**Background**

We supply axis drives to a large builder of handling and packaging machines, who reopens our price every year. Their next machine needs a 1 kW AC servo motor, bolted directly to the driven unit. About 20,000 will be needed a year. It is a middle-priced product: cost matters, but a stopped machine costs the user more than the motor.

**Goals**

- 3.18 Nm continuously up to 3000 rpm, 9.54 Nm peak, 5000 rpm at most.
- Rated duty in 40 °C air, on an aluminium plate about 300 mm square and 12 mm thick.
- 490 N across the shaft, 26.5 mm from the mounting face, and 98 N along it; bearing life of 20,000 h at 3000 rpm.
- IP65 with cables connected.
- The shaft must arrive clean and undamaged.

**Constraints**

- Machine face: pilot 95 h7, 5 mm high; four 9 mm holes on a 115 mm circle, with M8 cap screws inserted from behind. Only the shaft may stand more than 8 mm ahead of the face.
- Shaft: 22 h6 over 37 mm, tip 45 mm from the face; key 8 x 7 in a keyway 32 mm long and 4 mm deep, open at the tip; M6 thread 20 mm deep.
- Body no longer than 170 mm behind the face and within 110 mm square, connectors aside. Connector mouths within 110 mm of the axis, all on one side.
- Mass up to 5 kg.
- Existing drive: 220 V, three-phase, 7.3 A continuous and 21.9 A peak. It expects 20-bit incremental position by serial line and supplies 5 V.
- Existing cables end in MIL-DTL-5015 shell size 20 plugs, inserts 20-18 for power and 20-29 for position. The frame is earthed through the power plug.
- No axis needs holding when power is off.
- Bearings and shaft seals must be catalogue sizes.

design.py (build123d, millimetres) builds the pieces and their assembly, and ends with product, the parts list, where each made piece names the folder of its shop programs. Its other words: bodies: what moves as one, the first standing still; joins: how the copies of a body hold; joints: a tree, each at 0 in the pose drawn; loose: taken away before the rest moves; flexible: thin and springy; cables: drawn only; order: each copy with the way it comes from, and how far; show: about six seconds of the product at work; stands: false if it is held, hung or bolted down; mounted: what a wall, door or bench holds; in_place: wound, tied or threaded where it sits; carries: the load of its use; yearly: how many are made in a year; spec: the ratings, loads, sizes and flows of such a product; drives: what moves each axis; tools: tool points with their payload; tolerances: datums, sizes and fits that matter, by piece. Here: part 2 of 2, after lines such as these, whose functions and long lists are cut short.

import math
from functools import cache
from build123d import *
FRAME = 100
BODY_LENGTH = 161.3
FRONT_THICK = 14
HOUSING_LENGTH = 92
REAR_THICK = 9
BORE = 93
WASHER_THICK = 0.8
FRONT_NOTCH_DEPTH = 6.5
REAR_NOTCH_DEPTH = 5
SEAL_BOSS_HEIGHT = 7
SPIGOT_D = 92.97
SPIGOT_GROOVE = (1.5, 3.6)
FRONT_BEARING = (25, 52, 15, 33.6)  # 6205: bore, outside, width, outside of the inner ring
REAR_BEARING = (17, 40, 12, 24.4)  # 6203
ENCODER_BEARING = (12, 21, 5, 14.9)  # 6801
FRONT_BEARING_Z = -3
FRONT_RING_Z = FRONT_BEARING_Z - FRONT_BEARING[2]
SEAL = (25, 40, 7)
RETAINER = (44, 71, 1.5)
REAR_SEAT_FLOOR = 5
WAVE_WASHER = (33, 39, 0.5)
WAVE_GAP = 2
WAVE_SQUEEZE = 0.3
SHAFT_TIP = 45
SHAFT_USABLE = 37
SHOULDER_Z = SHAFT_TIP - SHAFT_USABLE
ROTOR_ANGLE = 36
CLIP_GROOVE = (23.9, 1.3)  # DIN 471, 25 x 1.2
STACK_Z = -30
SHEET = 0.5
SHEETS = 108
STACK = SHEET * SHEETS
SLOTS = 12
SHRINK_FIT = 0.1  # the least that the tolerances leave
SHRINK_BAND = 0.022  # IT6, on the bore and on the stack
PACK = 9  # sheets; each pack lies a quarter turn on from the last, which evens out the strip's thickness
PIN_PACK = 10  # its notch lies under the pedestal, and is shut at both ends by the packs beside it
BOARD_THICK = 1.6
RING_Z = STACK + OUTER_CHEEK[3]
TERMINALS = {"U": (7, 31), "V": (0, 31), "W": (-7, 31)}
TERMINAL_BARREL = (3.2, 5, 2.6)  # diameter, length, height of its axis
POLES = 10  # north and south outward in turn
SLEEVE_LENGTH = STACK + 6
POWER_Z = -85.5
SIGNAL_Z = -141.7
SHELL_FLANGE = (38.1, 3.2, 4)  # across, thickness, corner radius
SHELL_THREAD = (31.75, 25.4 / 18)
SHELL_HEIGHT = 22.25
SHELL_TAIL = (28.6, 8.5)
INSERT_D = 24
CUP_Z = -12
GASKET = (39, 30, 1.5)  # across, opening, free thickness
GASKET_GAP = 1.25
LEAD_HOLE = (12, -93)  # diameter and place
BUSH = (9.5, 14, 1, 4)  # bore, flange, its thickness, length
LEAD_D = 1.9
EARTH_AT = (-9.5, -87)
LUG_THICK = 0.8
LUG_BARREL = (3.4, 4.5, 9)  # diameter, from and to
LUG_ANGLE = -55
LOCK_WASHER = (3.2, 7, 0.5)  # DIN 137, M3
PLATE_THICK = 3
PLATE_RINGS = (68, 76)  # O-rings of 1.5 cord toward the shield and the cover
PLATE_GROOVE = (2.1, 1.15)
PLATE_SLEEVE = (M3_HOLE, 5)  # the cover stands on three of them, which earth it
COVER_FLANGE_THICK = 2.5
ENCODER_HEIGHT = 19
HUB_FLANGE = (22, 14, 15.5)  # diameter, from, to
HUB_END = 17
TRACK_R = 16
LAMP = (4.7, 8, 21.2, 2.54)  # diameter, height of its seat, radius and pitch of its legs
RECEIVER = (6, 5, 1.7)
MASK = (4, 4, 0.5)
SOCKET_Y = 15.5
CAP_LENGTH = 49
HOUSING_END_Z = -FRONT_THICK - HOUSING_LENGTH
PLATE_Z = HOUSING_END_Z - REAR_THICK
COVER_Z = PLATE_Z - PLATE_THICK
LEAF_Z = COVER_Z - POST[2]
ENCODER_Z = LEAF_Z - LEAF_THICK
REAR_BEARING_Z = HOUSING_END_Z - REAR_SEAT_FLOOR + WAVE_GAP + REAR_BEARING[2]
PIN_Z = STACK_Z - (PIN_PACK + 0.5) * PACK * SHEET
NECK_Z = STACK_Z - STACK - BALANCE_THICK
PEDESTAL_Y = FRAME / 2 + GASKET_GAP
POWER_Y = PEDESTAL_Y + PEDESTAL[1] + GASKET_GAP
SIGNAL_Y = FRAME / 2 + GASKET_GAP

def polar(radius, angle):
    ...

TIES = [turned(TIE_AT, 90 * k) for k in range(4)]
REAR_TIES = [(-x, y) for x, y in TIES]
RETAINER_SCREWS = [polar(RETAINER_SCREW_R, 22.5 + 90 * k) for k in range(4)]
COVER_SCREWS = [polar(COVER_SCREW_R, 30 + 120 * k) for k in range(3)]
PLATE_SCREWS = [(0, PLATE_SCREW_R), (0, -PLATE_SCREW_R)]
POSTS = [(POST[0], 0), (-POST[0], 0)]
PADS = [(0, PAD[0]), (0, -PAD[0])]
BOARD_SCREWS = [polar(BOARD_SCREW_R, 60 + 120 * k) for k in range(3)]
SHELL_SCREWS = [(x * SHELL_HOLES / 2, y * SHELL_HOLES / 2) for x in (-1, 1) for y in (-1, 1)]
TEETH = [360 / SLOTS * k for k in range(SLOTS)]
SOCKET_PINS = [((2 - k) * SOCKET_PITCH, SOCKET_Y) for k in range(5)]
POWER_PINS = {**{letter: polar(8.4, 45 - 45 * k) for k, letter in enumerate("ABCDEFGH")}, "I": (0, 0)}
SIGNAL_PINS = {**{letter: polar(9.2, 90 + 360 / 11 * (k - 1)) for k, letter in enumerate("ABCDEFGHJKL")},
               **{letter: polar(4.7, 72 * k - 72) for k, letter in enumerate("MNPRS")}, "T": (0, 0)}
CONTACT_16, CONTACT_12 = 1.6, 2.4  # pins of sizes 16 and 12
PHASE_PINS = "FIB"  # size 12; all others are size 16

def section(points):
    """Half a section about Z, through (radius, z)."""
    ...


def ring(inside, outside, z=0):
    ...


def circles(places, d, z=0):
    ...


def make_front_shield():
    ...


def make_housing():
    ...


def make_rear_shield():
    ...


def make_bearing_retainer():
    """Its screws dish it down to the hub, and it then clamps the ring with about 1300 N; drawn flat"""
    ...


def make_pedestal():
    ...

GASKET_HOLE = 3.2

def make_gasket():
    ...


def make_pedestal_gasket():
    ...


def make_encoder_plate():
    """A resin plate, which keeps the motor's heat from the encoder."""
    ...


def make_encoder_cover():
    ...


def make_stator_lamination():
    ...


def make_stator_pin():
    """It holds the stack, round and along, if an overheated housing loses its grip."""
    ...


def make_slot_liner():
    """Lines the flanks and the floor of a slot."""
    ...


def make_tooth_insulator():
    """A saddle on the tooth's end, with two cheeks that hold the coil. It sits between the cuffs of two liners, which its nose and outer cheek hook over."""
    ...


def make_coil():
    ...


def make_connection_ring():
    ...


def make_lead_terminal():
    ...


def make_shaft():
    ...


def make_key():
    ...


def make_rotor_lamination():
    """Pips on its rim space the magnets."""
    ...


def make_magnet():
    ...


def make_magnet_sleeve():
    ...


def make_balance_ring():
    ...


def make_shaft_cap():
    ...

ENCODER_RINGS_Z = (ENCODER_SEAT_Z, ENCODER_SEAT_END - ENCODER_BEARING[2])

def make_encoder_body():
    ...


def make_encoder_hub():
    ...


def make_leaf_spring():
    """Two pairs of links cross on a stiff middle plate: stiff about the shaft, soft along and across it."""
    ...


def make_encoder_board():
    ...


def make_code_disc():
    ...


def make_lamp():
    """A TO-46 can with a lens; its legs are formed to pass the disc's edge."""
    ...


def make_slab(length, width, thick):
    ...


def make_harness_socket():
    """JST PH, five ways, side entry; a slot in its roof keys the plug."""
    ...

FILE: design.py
def make_harness_plug():
    low = (Align.CENTER, Align.MIN, Align.MIN)
    with BuildPart() as plug:
        with Locations((0, 1.25, 0.5)):
            Box(10.9, 6.85, 3.8, align=low)
            Box(2.8, 6.85, 4.3, align=low)
    return plug.part


# ---------------------------------------------------------------- bought parts

def make_receptacle():
    across, thick, radius = SHELL_FLANGE
    crest, pitch, tail, length = SHELL_THREAD[0] / 2, SHELL_THREAD[1], SHELL_TAIL[0] / 2, SHELL_TAIL[1]
    root = crest - 0.54 * pitch
    # The coupling thread is drawn as rings
    thread = [(r, SHELL_HEIGHT - (k + part) * pitch) for k in range(11) for r, part in ((root, 0), (crest, 0.35), (crest, 0.5), (root, 0.85))]
    with BuildPart() as shell:
        with BuildSketch():
            RectangleRounded(across, across, radius)
            add(circles(SHELL_SCREWS, GASKET_HOLE), mode=Mode.SUBTRACT)
        extrude(amount=thick)
        revolve(section([(0, SHELL_HEIGHT), *thread, (root, 0), (tail, 0), (tail, -length), (0, -length)]), Axis.Z)
        revolve(section([(0, SHELL_HEIGHT), (13.3, SHELL_HEIGHT), (13.3, 6), (INSERT_D / 2, 6), (INSERT_D / 2, -length), (0, -length)]), Axis.Z, mode=Mode.SUBTRACT)
        # Polarising key
        with Locations((0, 12.9, 6)):
            Box(2, 1.6, SHELL_HEIGHT - 7, align=(Align.CENTER, Align.CENTER, Align.MIN))
    return shell.part


def make_contact_insert(pins, large=""):
    with BuildPart() as insert:
        extrude(circles([(0, 0)], INSERT_D, 6), amount=-6 - SHELL_TAIL[1])
        for letter, place in pins.items():
            extrude(circles([place], CONTACT_12 if letter in large else CONTACT_16, 6), amount=-6 - SHELL_TAIL[1], mode=Mode.SUBTRACT)
    return insert.part


def make_contact(d):
    """A pin with a solder cup."""
    r, back = d / 2, -SHELL_TAIL[1]
    with BuildPart() as contact:
        revolve(section([(0, 18), (r, 18, r - 0.2), (r, back), (r + 0.4, back), (r + 0.4, CUP_Z), (0, CUP_Z)]), Axis.Z)
    return contact.part


def make_lead_bush():
    bore, flange, thick, length = BUSH
    shank = LEAD_HOLE[0] / 2 + 0.04
    with BuildPart() as bush:
        revolve(section([(bore / 2, thick, 0.6), (flange / 2, thick), (flange / 2, 0), (shank, 0), (shank, 0.6 - length), (shank - 0.4, -length), (bore / 2, -length, 0.5)]), Axis.Z)
    return bush.part


def make_earth_lug():
    d, start, end = LUG_BARREL
    with BuildPart() as lug:
        with BuildSketch():
            Circle(3)
            Rectangle(end, d - 0.6, align=(Align.MIN, Align.CENTER))
            Circle(GASKET_HOLE / 2, mode=Mode.SUBTRACT)
        extrude(amount=LUG_THICK)
        with BuildSketch(Plane.YZ.offset(start)):
            with Locations((0, d / 2 + 0.1)):
                Circle(d / 2)
        extrude(amount=end - start)
    return lug.part


def make_bearing_ring(size, inner):
    bore, outside, width, split = size
    a, b, c = (bore / 2, split / 2, 0.3) if inner else (outside / 2, split / 2 + 0.1, -0.3)
    with BuildPart() as bearing:
        revolve(section([(a + c, 0), (a, abs(c)), (a, width - abs(c)), (a + c, width), (b, width), (b, 0)]), Axis.Z)
    return bearing.part


def make_lip_seal():
    shaft, outside, width = SEAL[0] / 2, SEAL[1] / 2, SEAL[2]
    with BuildPart() as seal:
        revolve(section([(outside, 0.6), (outside, width), (shaft + 0.9, width), (shaft + 0.1, width - 0.5), (shaft + 1.1, 5.4), (shaft + 1.1, 4), (shaft - 0.2, 2), (shaft + 0.9, 0.7),
                         (shaft + 2.7, 0.7, 0.8), (shaft + 2.7, 5.2), (outside - 1.7, 5.2), (outside - 1.7, 0), (outside - 0.4, 0)]), Axis.Z)
    return seal.part


def make_circlip():
    groove = CLIP_GROOVE[0] / 2
    with BuildPart() as clip:
        with BuildSketch():
            with Locations((-0.7, 0)):
                Circle(groove + 2.3)
            with Locations((groove + 1.9, 0)):
                RectangleRounded(4.6, 10, 1.8)
            Circle(groove, mode=Mode.SUBTRACT)
            Rectangle(20, 1.6, align=(Align.MIN, Align.CENTER), mode=Mode.SUBTRACT)
            with Locations((groove + 1.9, 2.8), (groove + 1.9, -2.8)):
                Circle(1, mode=Mode.SUBTRACT)
        extrude(amount=CLIP_GROOVE[1] - 0.1)
    return clip.part


def make_wave_washer():
    """Three waves, 3.5 high when free, which give 95 N in their gap of 2; drawn nearly at that height"""
    inside, outside, thick = WAVE_WASHER
    swing = (WAVE_GAP + WAVE_SQUEEZE - thick) / 2
    edges = [Edge.make_spline([Vector(*polar(d / 2, a), swing * (1 + math.cos(math.radians(3 * a)))) for a in range(0, 360, 10)], periodic=True) for d in (inside, outside)]
    with BuildPart() as washer:
        add(Solid.extrude(Face.make_surface_from_curves(*edges), (0, 0, thick)))
    return washer.part


def make_o_ring(bore, cord):
    with BuildPart() as o_ring:
        Torus((bore + cord) / 2, cord / 2)
    return o_ring.part


def make_ring(inside, outside, thick):
    with BuildPart() as plain:
        extrude(ring(inside, outside), amount=thick)
    return plain.part


def make_cap_screw(length):
    """ISO 4762, M4."""
    with BuildPart() as screw:
        revolve(section([(0, 4), (3.15, 4), (3.5, 3.6), (3.5, 0), (2, 0), (2, 0.48 - length), (1.55, -length), (0, -length)]), Axis.Z)
        with BuildSketch(Plane.XY.offset(4)):
            RegularPolygon(1.5, 6, major_radius=False)
        extrude(amount=-2.2, mode=Mode.SUBTRACT)
    return screw.part


def make_pan_screw(d, length):
    """ISO 7045, with a cross recess."""
    head, height = {2: (4, 1.6), 2.5: (5, 2.1), 3: (5.6, 2.4)}[d]
    with BuildPart() as screw:
        revolve(section([(0, height), (head / 2, height, 0.55 * height), (head / 2, 0), (d / 2, 0), (d / 2, 0.12 * d - length), (0.38 * d, -length), (0, -length)]), Axis.Z)
        with BuildSketch(Plane.XY.offset(height)):
            Rectangle(head / 2, d / 5)
            Rectangle(d / 5, head / 2)
        extrude(amount=-0.6 * height, mode=Mode.SUBTRACT)
    return screw.part


# ---------------------------------------------------------------- assembly

MOTOR = Location((0, 0, FRAME / 2), (0, 90, 0))
ROTOR = MOTOR * Rot(0, 0, ROTOR_ANGLE)
OVER = Rot(0, 180, 0)


def rearward(z):
    return MOTOR * Pos(0, 0, z) * OVER


def sideways(y, z, x=0):
    return MOTOR * Pos(x, y, z) * Rot(-90, 0, 0)


STATOR, REAR, PLATE, COVER = (rearward(z) for z in (STACK_Z, HOUSING_END_Z, PLATE_Z, COVER_Z))
ENCODER = rearward(ENCODER_Z) * Rot(0, 0, 180)  # its socket faces away from the receptacle
CLAMP = MOTOR * Pos(0, 0, FRONT_RING_Z - RETAINER[2])
RING = STATOR * Pos(0, 0, RING_Z + BOARD_THICK)
BOARD = ENCODER * Pos(0, 0, ENCODER_HEIGHT + BOARD_THICK)
POWER, SIGNAL = sideways(POWER_Y, POWER_Z), sideways(SIGNAL_Y, SIGNAL_Z)
EARTH = sideways(FRAME / 2, EARTH_AT[1], EARTH_AT[0]) * Rot(0, 0, LUG_ANGLE)
GASKET_SINK = (GASKET[2] + GASKET_GAP) / 2

if __name__ == "__main__":
    stator_lamination, rotor_lamination = make_stator_lamination(), make_rotor_lamination()
    liner, insulator, coil, terminal, magnet = make_slot_liner(), make_tooth_insulator(), make_coil(), make_lead_terminal(), make_magnet()
    balance_ring, gasket, spigot_ring = make_balance_ring(), make_gasket(), make_o_ring(90, 1.5)
    small_inner, small_outer = make_bearing_ring(ENCODER_BEARING, True), make_bearing_ring(ENCODER_BEARING, False)
    large_contact, small_contact = make_contact(CONTACT_12), make_contact(CONTACT_16)
    front_screw, rear_screw, washer, insert = make_cap_screw(16), make_cap_screw(12), make_ring(4.3, 9, WASHER_THICK), make_ring(3, 4, -4)
    m3 = {length: make_pan_screw(3, length) for length in (4, 5, 8, 10, 12, 35)}
    pad_screw, board_screw, lock_washer = make_pan_screw(2.5, 5), make_pan_screw(2, 6), make_ring(*LOCK_WASHER)
    plate_sleeve = make_ring(*PLATE_SLEEVE, PLATE_THICK)
    assembly = Compound(children=[
        MOTOR * Pos(0, 0, -FRONT_THICK) * make_housing(),  # Housing-1
        MOTOR * make_front_shield(),  # Front shield-1
        REAR * make_rear_shield(),  # Rear shield-1
        PLATE * make_encoder_plate(),  # Encoder plate-1
        *[PLATE * Pos(x, y) * plate_sleeve for x, y in COVER_SCREWS],  # Plate sleeve
        COVER * make_encoder_cover(),  # Encoder cover-1
        sideways(PEDESTAL_Y, POWER_Z) * make_pedestal(),  # Pedestal-1
        sideways(PEDESTAL_Y, POWER_Z) * Pos(0, 0, -GASKET_SINK) * make_pedestal_gasket(),  # Pedestal gasket-1
        *[place * Pos(0, 0, -GASKET_SINK) * gasket for place in (POWER, SIGNAL)],  # Gasket
        sideways(FRAME / 2, LEAD_HOLE[1]) * make_lead_bush(),  # Lead bush-1
        sideways(FRAME / 2, PIN_Z) * make_stator_pin(),  # Stator pin-1
        *[STATOR * Pos(0, 0, k * SHEET) * Rot(0, 0, 90 * (k // PACK - PIN_PACK)) * stator_lamination for k in range(SHEETS)],  # Stator lamination
        *[STATOR * Rot(0, 0, tooth) * liner for tooth in TEETH],  # Slot liner
        *[STATOR * Rot(0, 0, tooth) * end * insulator for end in (OVER, Pos(0, 0, STACK)) for tooth in TEETH],  # Tooth insulator
        *[STATOR * Rot(0, 0, tooth) * coil for tooth in TEETH],  # Coil
        STATOR * Pos(0, 0, RING_Z) * make_connection_ring(),  # Connection ring-1
        *[RING * Pos(*place) * terminal for place in TERMINALS.values()],  # Lead terminal
        ROTOR * make_shaft(),  # Shaft-1
        ROTOR * make_key(),  # Key-1
        ROTOR * Pos(0, 0, SHOULDER_Z) * make_shaft_cap(),  # Shaft cap-1
        *[ROTOR * Pos(0, 0, STACK_Z - (k + 1) * SHEET) * rotor_lamination for k in range(SHEETS)],  # Rotor lamination
        *[ROTOR * Pos(0, 0, STACK_Z - STACK) * Rot(0, 0, 360 / POLES * k) * magnet for k in range(POLES)],  # Magnet
        *[ROTOR * Pos(0, 0, z) * balance_ring for z in (STACK_Z, NECK_Z)],  # Balance ring
        ROTOR * Pos(0, 0, STACK_Z - (STACK + SLEEVE_LENGTH) / 2) * make_magnet_sleeve(),  # Magnet sleeve-1
        MOTOR * Pos(0, 0, FRONT_RING_Z) * make_bearing_ring(FRONT_BEARING, False),  # Front bearing outer-1
        ROTOR * Pos(0, 0, FRONT_RING_Z) * make_bearing_ring(FRONT_BEARING, True),  # Front bearing inner-1
        rearward(REAR_BEARING_Z) * make_bearing_ring(REAR_BEARING, False),  # Rear bearing outer-1
        rearward(REAR_BEARING_Z) * make_bearing_ring(REAR_BEARING, True),  # Rear bearing inner-1
        CLAMP * make_bearing_retainer(),  # Bearing retainer-1
        ROTOR * Pos(0, 0, FRONT_BEARING_Z) * make_circlip(),  # Circlip-1
        REAR * Pos(0, 0, REAR_SEAT_FLOOR) * OVER * make_wave_washer(),  # Wave washer-1
        MOTOR * Pos(0, 0, SEAL_BOSS_HEIGHT - SEAL[2]) * make_lip_seal(),  # Lip seal-1
        *[place * Pos(0, 0, -sum(SPIGOT_GROOVE) / 2) * spigot_ring for place in (MOTOR * Pos(0, 0, -FRONT_THICK), REAR)],  # Spigot O-ring
        PLATE * Pos(0, 0, PLATE_GROOVE[1] / 2) * make_o_ring(PLATE_RINGS[0], 1.5),  # Plate O-ring-1
        COVER * Pos(0, 0, -PLATE_GROOVE[1] / 2) * make_o_ring(PLATE_RINGS[1], 1.5),  # Cover O-ring-1
        ENCODER * make_encoder_body(),  # Encoder body-1
        ENCODER * make_encoder_hub(),  # Encoder hub-1
        *[ENCODER * Pos(0, 0, z) * small_outer for z in ENCODER_RINGS_Z],  # Encoder bearing outer
        *[ENCODER * Pos(0, 0, z) * small_inner for z in ENCODER_RINGS_Z],  # Encoder bearing inner
        rearward(LEAF_Z) * make_leaf_spring(),  # Leaf spring-1
        ENCODER * Pos(0, 0, HUB_FLANGE[2]) * make_code_disc(),  # Code disc-1
        ENCODER * Pos(TRACK_R, 0, LAMP[1]) * make_lamp(),  # Lamp-1
        ENCODER * Pos(TRACK_R, 0, ENCODER_HEIGHT) * make_slab(*RECEIVER),  # Receiver-1
        ENCODER * Pos(TRACK_R, 0, ENCODER_HEIGHT - RECEIVER[2]) * make_slab(*MASK),  # Mask-1
        ENCODER * Pos(0, 0, ENCODER_HEIGHT) * make_encoder_board(),  # Encoder board-1
        BOARD * Pos(0, SOCKET_Y, 0) * make_harness_socket(),  # Harness socket-1
        BOARD * Pos(0, SOCKET_Y, 0) * make_harness_plug(),  # Harness plug-1
        POWER * make_receptacle(),  # Power receptacle-1
        POWER * make_contact_insert(POWER_PINS, PHASE_PINS),  # Power insert-1
        *[POWER * Pos(*POWER_PINS[letter]) * large_contact for letter in PHASE_PINS],  # Power contact
        *[POWER * Pos(*place) * small_contact for letter, place in POWER_PINS.items() if letter not in PHASE_PINS],  # Auxiliary contact
        SIGNAL * make_receptacle(),  # Encoder receptacle-1
        SIGNAL * make_contact_insert(SIGNAL_PINS),  # Encoder insert-1
        *[SIGNAL * Pos(*place) * small_contact for place in SIGNAL_PINS.values()],  # Encoder contact
        EARTH * make_earth_lug(),  # Earth lug-1
        *[place * lock_washer for place in (EARTH * Pos(0, 0, LUG_THICK), ENCODER * Pos(0, 0, HUB_END))],  # Lock washer
        EARTH * Pos(0, 0, LUG_THICK + LOCK_WASHER[2]) * m3[5],  # Earth screw-1
        *[MOTOR * Pos(x, y, -FRONT_NOTCH_DEPTH) * washer for x, y in TIES],  # Washer
        *[REAR * Pos(x, y, REAR_THICK - REAR_NOTCH_DEPTH) * washer for x, y in REAR_TIES],  # Washer
        *[MOTOR * Pos(x, y, WASHER_THICK - FRONT_NOTCH_DEPTH) * front_screw for x, y in TIES],  # Front screw
        *[REAR * Pos(x, y, REAR_THICK - REAR_NOTCH_DEPTH + WASHER_THICK) * rear_screw for x, y in REAR_TIES],  # Rear screw
        *[CLAMP * Pos(x, y) * OVER * m3[8] for x, y in RETAINER_SCREWS],  # Retainer screw
        *[COVER * Pos(x, y) * m3[8] for x, y in PLATE_SCREWS],  # Plate screw
        *[COVER * Pos(x, y, COVER_FLANGE_THICK) * m3[10] for x, y in COVER_SCREWS],  # Cover screw
        *[POWER * Pos(x, y, SHELL_FLANGE[1]) * m3[35] for x, y in SHELL_SCREWS],  # Pedestal screw
        *[SIGNAL * Pos(x, y, SHELL_FLANGE[1]) * m3[10] for x, y in SHELL_SCREWS],  # Receptacle screw
        *[rearward(LEAF_Z) * Pos(x, y) * insert for x, y in POSTS],  # Threaded insert
        *[ENCODER * Pos(x, y) * m3[4] for x, y in POSTS],  # Post screw
        *[rearward(LEAF_Z) * OVER * Pos(x, y) * pad_screw for x, y in PADS],  # Pad screw
        *[BOARD * Pos(x, y) * board_screw for x, y in BOARD_SCREWS],  # Board screw
        ENCODER * Pos(0, 0, HUB_END + LOCK_WASHER[2]) * m3[12],  # Hub screw-1
    ])


def copies(name, count, first=1):
    return [f"{name}-{k}" for k in range(first, first + count)]


def point(place, *local):
    return [round(v, 2) for v in (place * Pos(*local)).position]


def lead(d, colour, *stations):
    """A wire through (place, point, direction), each in that place's axes."""
    return {"d": d, "finish": f"{colour} plastic",
            "through": [["frame", point(place, *at), [round(v, 3) for v in (place * Pos(*way)).position - place.position]] for place, at, way in stations]}


# Each power lead lies in a bow in the pedestal, which lets the receptacle come 25 mm off for soldering; from the receptacle's flange
BOWS = {"F": [(-2.4, 9, -30), (-2.5, 12, -23), (1.5, 13.5, -17), (5.5, 8, -15), (3, 1.5, -18.5), (-4.5, 0, -18.5)],
        "I": [(0, 9, -30), (0.5, 11.5, -22.5), (6.5, 13, -18.5), (12.5, 8, -18.5), (10.5, 1, -20.5), (3, -1, -19)],
        "B": [(2.4, 9, -30), (0, 7.5, -23), (-5.5, 2.5, -20.5), (-4.5, -5, -22), (3, -7, -23), (8, -2.5, -19.5)],
        "E": [(-4.5, -6, -25.2), (-0.5, -12, -25.5), (6, -13.5, -23.5), (9, -8.5, -20), (4, -3.5, -19), (-3, -4.5, -18)]}
HARNESS_LOOP = (-12, 9.2, 12)  # middle, and heights over the board where it begins and ends


def bow(pin):
    points = [*BOWS[pin], (*POWER_PINS[pin], CUP_Z)]
    return [*[(POWER, at, (Vector(after) - Vector(before)).normalized()) for before, at, after in zip(points, points[1:], points[2:])], (POWER, points[-1], (0, 0, 1))]


def phase_lead(phase, pin, colour):
    (x, y), (_, length, height) = TERMINALS[phase], TERMINAL_BARREL
    return lead(LEAD_D, colour, (RING, (x, y + length, height), (0, 1, 0)), (POWER, BOWS[pin][0], (0, 0, 1)), *bow(pin))


def harness_wire(way, pin, colour):
    """It makes one loop behind the board, so that the cover can be laid aside before the plug is pulled."""
    middle, low, high = HARNESS_LOOP
    x, mouth, height = SOCKET_PINS[way][0], SOCKET_Y + 8.1, 2.4
    turn = (low - height) / 2
    loop = [(BOARD, (middle + polar(x - middle, -90 * k)[0], polar(x - middle, -90 * k)[1], low + (high - low) * k / 4), (*polar(1, -90 * k - 90), 0)) for k in range(5)]
    return lead(1, colour, (BOARD, (x, mouth, height), (0, 1, 0)), (BOARD, (x, mouth + turn, height + turn), (0, 0, 1)), (BOARD, (x, mouth, low), (0, -1, 0)), *loop,
                (BOARD, (x, -SOCKET_Y, high), (0, -1, 0)), (SIGNAL, (*SIGNAL_PINS[pin], CUP_Z), (0, 0, 1)))


def put(*names, way, travel):
    return {"put": list(names), "from": way, "travel": travel}


FORE, AFT, SIDE = [1, 0, 0], [-1, 0, 0], [0, 1, 0]
KEY_WAY = [round(v, 3) for v in (ROTOR * Pos(1, 0, 0)).position - ROTOR.position]
STATOR_SHEETS, ROTOR_SHEETS = copies("Stator lamination", SHEETS), copies("Rotor lamination", SHEETS)
LINERS, INSULATORS, COILS, MAGNETS = copies("Slot liner", SLOTS), copies("Tooth insulator", 2 * SLOTS), copies("Coil", SLOTS), copies("Magnet", POLES)
POWER_UNIT = ["Power receptacle-1", "Power insert-1", *copies("Power contact", len(PHASE_PINS)), *copies("Auxiliary contact", len(POWER_PINS) - len(PHASE_PINS))]
SIGNAL_UNIT = ["Encoder receptacle-1", "Encoder insert-1", *copies("Encoder contact", len(SIGNAL_PINS))]
POWER_NAME, SIGNAL_NAME = "box receptacle MS3102A20-18P, 9 pins, 500 V 23 A", "box receptacle MS3102A20-29P, 17 pins, 500 V 13 A"
BLACK, OLIVE = "#141416 paint", "#36433c paint"

product = {
    "name": "AC servo motor, 1 kW, 100 mm flange",
    "yearly": 20000,
    "pieces": {
        "Housing": {"folder": "housing", "material": "aluminium 6063-T6", "finish": BLACK},
        "Front shield": {"folder": "front_shield", "material": "aluminium A380", "finish": BLACK},
        "Rear shield": {"folder": "rear_shield", "material": "aluminium A380", "finish": BLACK},
        "Encoder plate": {"folder": "encoder_plate", "material": "PBT-GF30", "finish": "black plastic"},
        "Encoder cover": {"folder": "encoder_cover", "material": "aluminium A380", "finish": BLACK},
        "Pedestal": {"folder": "pedestal", "material": "aluminium A380", "finish": BLACK},
        "Gasket": {"folder": "gasket", "material": "rubber NBR", "finish": "black rubber"},
        "Pedestal gasket": {"folder": "pedestal_gasket", "material": "rubber NBR", "finish": "black rubber"},
        "Stator lamination": {"folder": "stator_lamination", "material": "electrical steel M400-50A", "finish": "steel"},
        "Slot liner": {"folder": "slot_liner", "material": "PET", "finish": "#efe9d2 plastic"},
        "Tooth insulator": {"folder": "tooth_insulator", "material": "PBT-GF30 V0", "finish": "white plastic"},
        "Coil": {"folder": "coil", "material": "copper", "finish": "copper"},
        "Connection ring": {"folder": "connection_ring", "material": "FR4", "finish": "green plastic"},
        "Shaft": {"folder": "shaft", "material": "steel C45", "finish": "steel"},
        "Shaft cap": {"folder": "shaft_cap", "material": "LDPE", "finish": "#0d9bd0 plastic"},
        "Rotor lamination": {"folder": "rotor_lamination", "material": "electrical steel M400-50A", "finish": "steel"},
        "Balance ring": {"folder": "balance_ring", "material": "brass C360", "finish": "brass"},
        "Magnet sleeve": {"folder": "magnet_sleeve", "material": "stainless steel 304", "finish": "stainless steel"},
        "Bearing retainer": {"folder": "bearing_retainer", "material": "spring steel", "finish": "blackened steel"},
        "Encoder body": {"folder": "encoder_body", "material": "aluminium A380", "finish": "aluminium"},
        "Encoder hub": {"folder": "encoder_hub", "material": "stainless steel 303", "finish": "stainless steel"},
        "Leaf spring": {"folder": "leaf_spring", "material": "stainless spring steel 301", "finish": "stainless steel"},
        "Encoder board": {"folder": "encoder_board", "material": "FR4", "finish": "green plastic"},
        "Magnet": {"bought": "arc magnet NdFeB N48SH, R24 x R21 x 54, nickel-plated", "material": "NdFeB", "finish": "nickel", "grams": 15.6},
        "Key": {"bought": "parallel key DIN 6885 8 x 7 x 31, one end round", "material": "steel C45", "finish": "steel", "grams": 13},
        "Front bearing outer": {"bought": "BEARING 6205"},
        "Front bearing inner": {"bought": "BEARING 6205"},
        "Rear bearing outer": {"bought": "BEARING 6203"},
        "Rear bearing inner": {"bought": "BEARING 6203"},
        "Encoder bearing outer": {"bought": "BEARING 6801"},
        "Encoder bearing inner": {"bought": "BEARING 6801"},
        "Circlip": {"bought": "circlip DIN 471 25 x 1.2", "material": "spring steel", "finish": "blackened steel", "grams": 2, "flexible": True},
        "Wave washer": {"bought": "wave spring washer 39 x 33 x 0.5, free height 3.5, 95 N at 2", "material": "spring steel", "finish": "blackened steel", "grams": 1.3, "flexible": True},
        "Lip seal": {"bought": "radial shaft seal DIN 3760 AS 25 x 40 x 7 NBR", "material": "rubber NBR", "finish": "black rubber", "grams": 8},
        "Spigot O-ring": {"bought": "ORING 90x1.5"},
        "Plate O-ring": {"bought": "ORING 68x1.5"},
        "Cover O-ring": {"bought": "ORING 76x1.5"},
        "Code disc": {"bought": "chrome-on-glass code disc 37 x 12 x 1, 2048 lines, index and commutation tracks", "material": "glass", "finish": "clear", "grams": 2.4},
        "Mask": {"bought": "chrome-on-glass reticle 4 x 4 x 0.5", "material": "glass", "finish": "clear", "grams": 0.03},
        "Lamp": {"bought": "infrared LED 850 nm, TO-46 with lens, 1.5 V 20 mA", "material": "steel", "finish": "nickel", "grams": 0.4},
        "Receiver": {"bought": "optical encoder chip with photodiodes, 9-bit interpolator, counter and SPI, 5 V 30 mA", "material": "epoxy", "finish": "black plastic", "grams": 0.2},
        "Harness socket": {"bought": "connector JST PH, 5 ways, S5B-PH-K with PHR-5, 100 V 2 A", "material": "PA6", "finish": "white plastic", "grams": 0.3},
        "Harness plug": {"bought": "connector JST PH, 5 ways, S5B-PH-K with PHR-5, 100 V 2 A", "material": "PA6", "finish": "#e8e0c8 plastic", "grams": 0.3},
        "Lead terminal": {"bought": "board-in crimp terminal, right angle, 1.5 mm2, 25 A", "material": "brass C260", "finish": "tin", "grams": 0.4},
        "Stator pin": {"bought": "slotted spring pin ISO 8752 4 x 6", "material": "spring steel", "finish": "blackened steel", "grams": 0.4},
        "Lead bush": {"bought": "push-in cable bush for a 12 mm hole, bore 9.5", "material": "PA6", "finish": "black plastic", "grams": 0.3},
        "Earth lug": {"bought": "ring terminal M3, 1.5 mm2", "material": "copper", "finish": "tin", "grams": 0.6},
        "Power receptacle": {"bought": POWER_NAME, "material": "aluminium", "finish": OLIVE, "grams": 23},
        "Power insert": {"bought": POWER_NAME, "material": "bakelite", "finish": "#1d2f55 plastic", "grams": 9},
        "Power contact": {"bought": POWER_NAME, "material": "brass", "finish": "silver", "grams": 1.2},
        "Auxiliary contact": {"bought": POWER_NAME, "material": "brass", "finish": "silver", "grams": 0.6},
        "Encoder receptacle": {"bought": SIGNAL_NAME, "material": "aluminium", "finish": OLIVE, "grams": 23},
        "Encoder insert": {"bought": SIGNAL_NAME, "material": "bakelite", "finish": "#1d2f55 plastic", "grams": 9},
        "Encoder contact": {"bought": SIGNAL_NAME, "material": "brass", "finish": "silver", "grams": 0.6},
        "Washer": {"bought": "ISO7089 M4", "finish": "blackened steel"},
        "Lock washer": {"bought": "DIN137 M3"},
        "Front screw": {"bought": "ISO4762 M4x16", "finish": "blackened steel"},
        "Rear screw": {"bought": "ISO4762 M4x12", "finish": "blackened steel"},
        "Retainer screw": {"bought": "ISO7045 M3x8"},
        "Plate screw": {"bought": "ISO7045 M3x8"},
        "Cover screw": {"bought": "ISO7045 M3x10", "finish": "blackened steel"},
        "Pedestal screw": {"bought": "ISO7045 M3x35", "finish": "blackened steel"},
        "Receptacle screw": {"bought": "ISO7045 M3x10", "finish": "blackened steel"},
        "Earth screw": {"bought": "ISO7045 M3x5"},
        "Threaded insert": {"bought": "INSERT M3x4"},
        "Plate sleeve": {"bought": "spacer sleeve 5 x 3.4 x 3, stainless steel", "material": "stainless steel 303", "finish": "stainless steel", "grams": 0.25},
        "Post screw": {"bought": "ISO7045 M3x4"},
        "Pad screw": {"bought": "ISO7045 M2.5x5"},
        "Board screw": {"bought": "ISO7045 M2x6"},
        "Hub screw": {"bought": "ISO7045 M3x12"},
    },
    "bodies": {
        "frame": ["Housing-1"],
        "rotor": ["Shaft-1", "Key-1", *ROTOR_SHEETS, *MAGNETS, *copies("Balance ring", 2), "Magnet sleeve-1", "Front bearing inner-1", "Rear bearing inner-1", "Circlip-1",
                  "Encoder hub-1", *copies("Encoder bearing inner", 2), "Code disc-1", "Lock washer-2", "Hub screw-1"],
        "cap": ["Shaft cap-1"],
    },
    "joins": [
        # All screws but the earth screw go in with a locking compound, which also seals the pedestal's four through holes
        *[[sheet, "Housing-1", "press"] for sheet in STATOR_SHEETS],
        ["Stator pin-1", "Housing-1", "press"],
        ["Lead bush-1", "Housing-1", "press"],
        *[[a, b, "weld"] for a, b in zip(STATOR_SHEETS, STATOR_SHEETS[1:])],
        *[[name, STATOR_SHEETS[SHEETS // 2], "glue"] for name in LINERS],
        *[[name, STATOR_SHEETS[-(k // SLOTS)], "glue"] for k, name in enumerate(INSULATORS)],
        *[[name, INSULATORS[k + end], "linked"] for k, name in enumerate(COILS) for end in (0, SLOTS)],
        *[[name, "Connection ring-1", "solder"] for name in COILS + copies("Lead terminal", 3)],
        *[[name, "Shaft-1", "press"] for name in [*ROTOR_SHEETS, *copies("Balance ring", 2), "Front bearing inner-1", "Rear bearing inner-1", "Key-1"]],
        # Each magnet is bonded to all the rotor's sheets as well, between their pips
        *[[name, other, "glue"] for name in MAGNETS for other in (*copies("Balance ring", 2), "Magnet sleeve-1")],
        # The seal's rubber jacket is oversize as sold, the knurled inserts are melted in, and the plate's sleeves are a light press fit; all are drawn at the size of their holes
        ["Lip seal-1", "Front shield-1", "press"],
        *[[name, "Encoder plate-1", "press"] for name in copies("Threaded insert", 2) + copies("Plate sleeve", 3)],
        *[[name, "Encoder body-1", "glue"] for name in copies("Encoder bearing outer", 2)],
        *[[name, "Encoder hub-1", "glue"] for name in copies("Encoder bearing inner", 2)],
        ["Code disc-1", "Encoder hub-1", "glue"],
        ["Lamp-1", "Encoder body-1", "glue"],
        ["Mask-1", "Receiver-1", "glue"],
        *[[name, "Encoder board-1", "solder"] for name in ("Lamp-1", "Receiver-1", "Harness socket-1")],
    ],
    "joints": [
        {"name": "shaft", "type": "hinge", "on": "frame", "moves": "rotor", "at": point(MOTOR, 0, 0, 0), "axis": FORE},
        {"name": "cap", "type": "slide", "on": "rotor", "moves": "cap", "at": point(MOTOR, 0, 0, SHOULDER_Z), "axis": FORE, "range": [0, 60], "loose": True},
    ],
    "drives": [{"joint": "shaft", "by": ["Stator lamination-45", "Magnet-1"], "rated": 3.18, "peak": 9.54, "speed": 5000 * 6, "brake": False}],
    "tools": [{"on": "Shaft-1", "at": point(MOTOR, 0, 0, SHAFT_TIP - SHAFT_USABLE / 2), "payload_kg": 50}],
    # Power: three phases from the cabinet's 220 V drive, 7.3 A rated and 21.9 A peak, on pins F (U), I (V) and B (W), by ETFE leads of 1.5 mm2 to the connection ring.
    #   The ring joins four coils of 24 turns in series for each phase, and makes the star point: 0.25 ohm and about 20.5 mV/rpm a phase.
    #   Pin E earths the housing, on a spot left bare of paint. Pins G and H, for a brake, have no leads.
    #   The encoder plate's sleeves earth the cover; cover and rear shield are left bare of paint where they stand, and rear shield and housing where they meet.
    # Encoder: 5 V, under 0.1 A, from the drive on pins S and R, RS-485 data on A and B, shield on L, by the harness to the board's keyed socket.
    # The fuses, the overload trip, the stop button and its contactor belong to the drive in the cabinet.
    "cables": [
        phase_lead("U", "F", "red"), phase_lead("V", "I", "white"), phase_lead("W", "B", "black"),
        lead(LEAD_D, "#8fbf26", (EARTH, (LUG_BARREL[2], 0, LUG_BARREL[0] / 2), (1, 0, 0)), *bow("E")),
        harness_wire(0, "L", "green"), harness_wire(1, "A", "blue"), harness_wire(2, "B", "white"), harness_wire(3, "R", "black"), harness_wire(4, "S", "red"),
    ],
    "order": [
        {"group": "stator", "steps": [
            {"put": STATOR_SHEETS[:1]},
            *[put(sheet, way=AFT, travel=5) for sheet in STATOR_SHEETS[1:]],
            put(*LINERS, way=AFT, travel=58),
            put(*INSULATORS[:SLOTS], way=FORE, travel=10),
            put(*INSULATORS[SLOTS:], way=AFT, travel=10),
            {"put": COILS, "in_place": "wound"},
            put("Connection ring-1", way=AFT, travel=10),
            put(*copies("Lead terminal", 3), way=AFT, travel=10)]},
        {"group": "rotor", "steps": [
            {"put": ["Shaft-1"]},
            put("Balance ring-1", way=AFT, travel=108),
            *[put(sheet, way=AFT, travel=108) for sheet in ROTOR_SHEETS],
            put(*MAGNETS, way=AFT, travel=108),
            put("Balance ring-2", way=AFT, travel=55),
            put("Magnet sleeve-1", way=AFT, travel=108),
            put("Rear bearing outer-1", "Rear bearing inner-1", way=AFT, travel=40)]},

        {"group": "front end", "steps": [
            {"put": ["Front shield-1"]},
            put("Front bearing outer-1", "Front bearing inner-1", way=AFT, travel=25),
            put("Bearing retainer-1", way=AFT, travel=10),
            put(*copies("Retainer screw", 4), way=AFT, travel=15),
            put("Spigot O-ring-1", way=AFT, travel=10),
            put("@rotor", way=AFT, travel=75),
            put("Circlip-1", way=FORE, travel=55)]},
        {"group": "rear end", "steps": [
            {"put": ["Rear shield-1"]},
            put("Spigot O-ring-2", way=FORE, travel=15),
            put("Wave washer-1", way=FORE, travel=20)]},
        {"group": "plate", "steps": [
            {"put": ["Encoder plate-1"]},
            put(*copies("Threaded insert", 2), way=AFT, travel=10),
            put(*copies("Plate sleeve", 3), way=AFT, travel=10),
            put("Plate O-ring-1", way=FORE, travel=10),
            put("Cover O-ring-1", way=AFT, travel=10)]},
        {"group": "board", "steps": [
            {"put": ["Encoder board-1"]},
            put("Receiver-1", way=FORE, travel=10),
            put("Mask-1", way=FORE, travel=10),
            put("Harness socket-1", "Harness plug-1", way=AFT, travel=10)]},
        {"group": "spindle", "steps": [
            {"put": ["Encoder hub-1"]},
            *[put(f"Encoder bearing outer-{k}", f"Encoder bearing inner-{k}", way=FORE, travel=20) for k in (2, 1)]]},
        {"group": "encoder", "steps": [
            {"put": ["Encoder body-1"]},
            put("Lamp-1", way=AFT, travel=20),
            put("@spindle", way=AFT, travel=30),
            put("Code disc-1", way=AFT, travel=15),
            put("@board", way=AFT, travel=15),
            put(*copies("Board screw", 3), way=AFT, travel=12),
            put("Leaf spring-1", way=FORE, travel=10),
            put(*copies("Pad screw", 2), way=FORE, travel=12)]},
        {"group": "cover", "steps": [
            {"put": ["Encoder cover-1"]},
            put("Gasket-2", way=SIDE, travel=10),
            put(*SIGNAL_UNIT, way=SIDE, travel=20),
            put(*copies("Receptacle screw", 4), way=SIDE, travel=30)]},
        {"put": ["Housing-1"]},
        put("@stator", way=FORE, travel=88),
        put("Stator pin-1", "Lead bush-1", way=SIDE, travel=10),
        put("@front end", way=FORE, travel=123),
        put(*copies("Washer", 4), way=FORE, travel=15),
        put(*copies("Front screw", 4), way=FORE, travel=25),
        put("@rear end", way=AFT, travel=40),
        put(*copies("Washer", 4, 5), way=AFT, travel=15),
        put(*copies("Rear screw", 4), way=AFT, travel=25),
        put("Lip seal-1", way=FORE, travel=50),
        put("Earth lug-1", way=SIDE, travel=10),
        put("Lock washer-1", way=SIDE, travel=10),
        put("Earth screw-1", way=SIDE, travel=15),
        put("Pedestal gasket-1", way=SIDE, travel=15),
        put("Pedestal-1", way=SIDE, travel=15),
        put("Gasket-1", way=SIDE, travel=10),
        put(*POWER_UNIT, way=SIDE, travel=20),
        put(*copies("Pedestal screw", 4), way=SIDE, travel=55),
        put("@plate", way=AFT, travel=25),
        put(*copies("Plate screw", 2), way=AFT, travel=20),
        put("@encoder", way=AFT, travel=20),
        # The hub is turned until the encoder's zero lies on a pole, and its screw then clamps it to the shaft's shoulder.
        put("Lock washer-2", way=AFT, travel=15),
        put("Hub screw-1", way=AFT, travel=25),
        put(*copies("Post screw", 2), way=AFT, travel=30),
        put("@cover", way=AFT, travel=40),
        put(*copies("Cover screw", 3), way=AFT, travel=50),
        put("Key-1", way=KEY_WAY, travel=10),
        put("Shaft cap-1", way=FORE, travel=45),
    ],
    "show": [{"move": {"cap": 60}, "seconds": 1}, {"move": {"shaft": 90}, "seconds": 0.7}, {"move": {"shaft": 180}, "seconds": 0.7},
             {"move": {"shaft": 1080}, "seconds": 2, "steady": True}, {"move": {"shaft": 0}, "seconds": 1.6}],
    "carries": [{"on": ["Shaft-1"], "newtons": 490}],
    "spec": {"size": [BODY_LENGTH + SHOULDER_Z + CAP_LENGTH, None, FRAME], "grams": 4500, "volts": 220, "watts": 1000, "ip": 65,
             "mates": [["Front shield-1", "PCD 115"], ["Shaft-1", "M6"]],
             "loads": [{"on": "Shaft-1", "newtons": 490, "way": [0, 0, -1], "at": point(MOTOR, 0, 0, SHAFT_TIP - SHAFT_USABLE / 2)},
                       {"on": "Shaft-1", "newtons": 98, "way": AFT, "at": point(MOTOR, 0, 0, SHAFT_TIP)}, {"joint": "shaft", "newton_metres": 9.54}]},
    # The shrink fit keeps its grip in a hot housing, and the spigots centre the rotor in the stator.
    "tolerances": {
        "Housing": {"features": [{"at": [0, 0, -HOUSING_LENGTH / 2], "d": BORE, "size": [-SHRINK_BAND, 0]}]},
        "Stator lamination": {"features": [{"at": [0, 0, SHEET / 2], "d": BORE + SHRINK_FIT, "size": [0, SHRINK_BAND]}]},
        "Front shield": {"features": [{"at": [SPIGOT_D / 2, 0, -FRONT_THICK - SPIGOT_GROOVE[0] / 2], "size": "js6"}]},
        "Rear shield": {"features": [{"at": [SPIGOT_D / 2, 0, -SPIGOT_GROOVE[0] / 2], "size": "js6"}]},
    },
    "stands": False,
    "mounted": ["Front shield-1"],
}
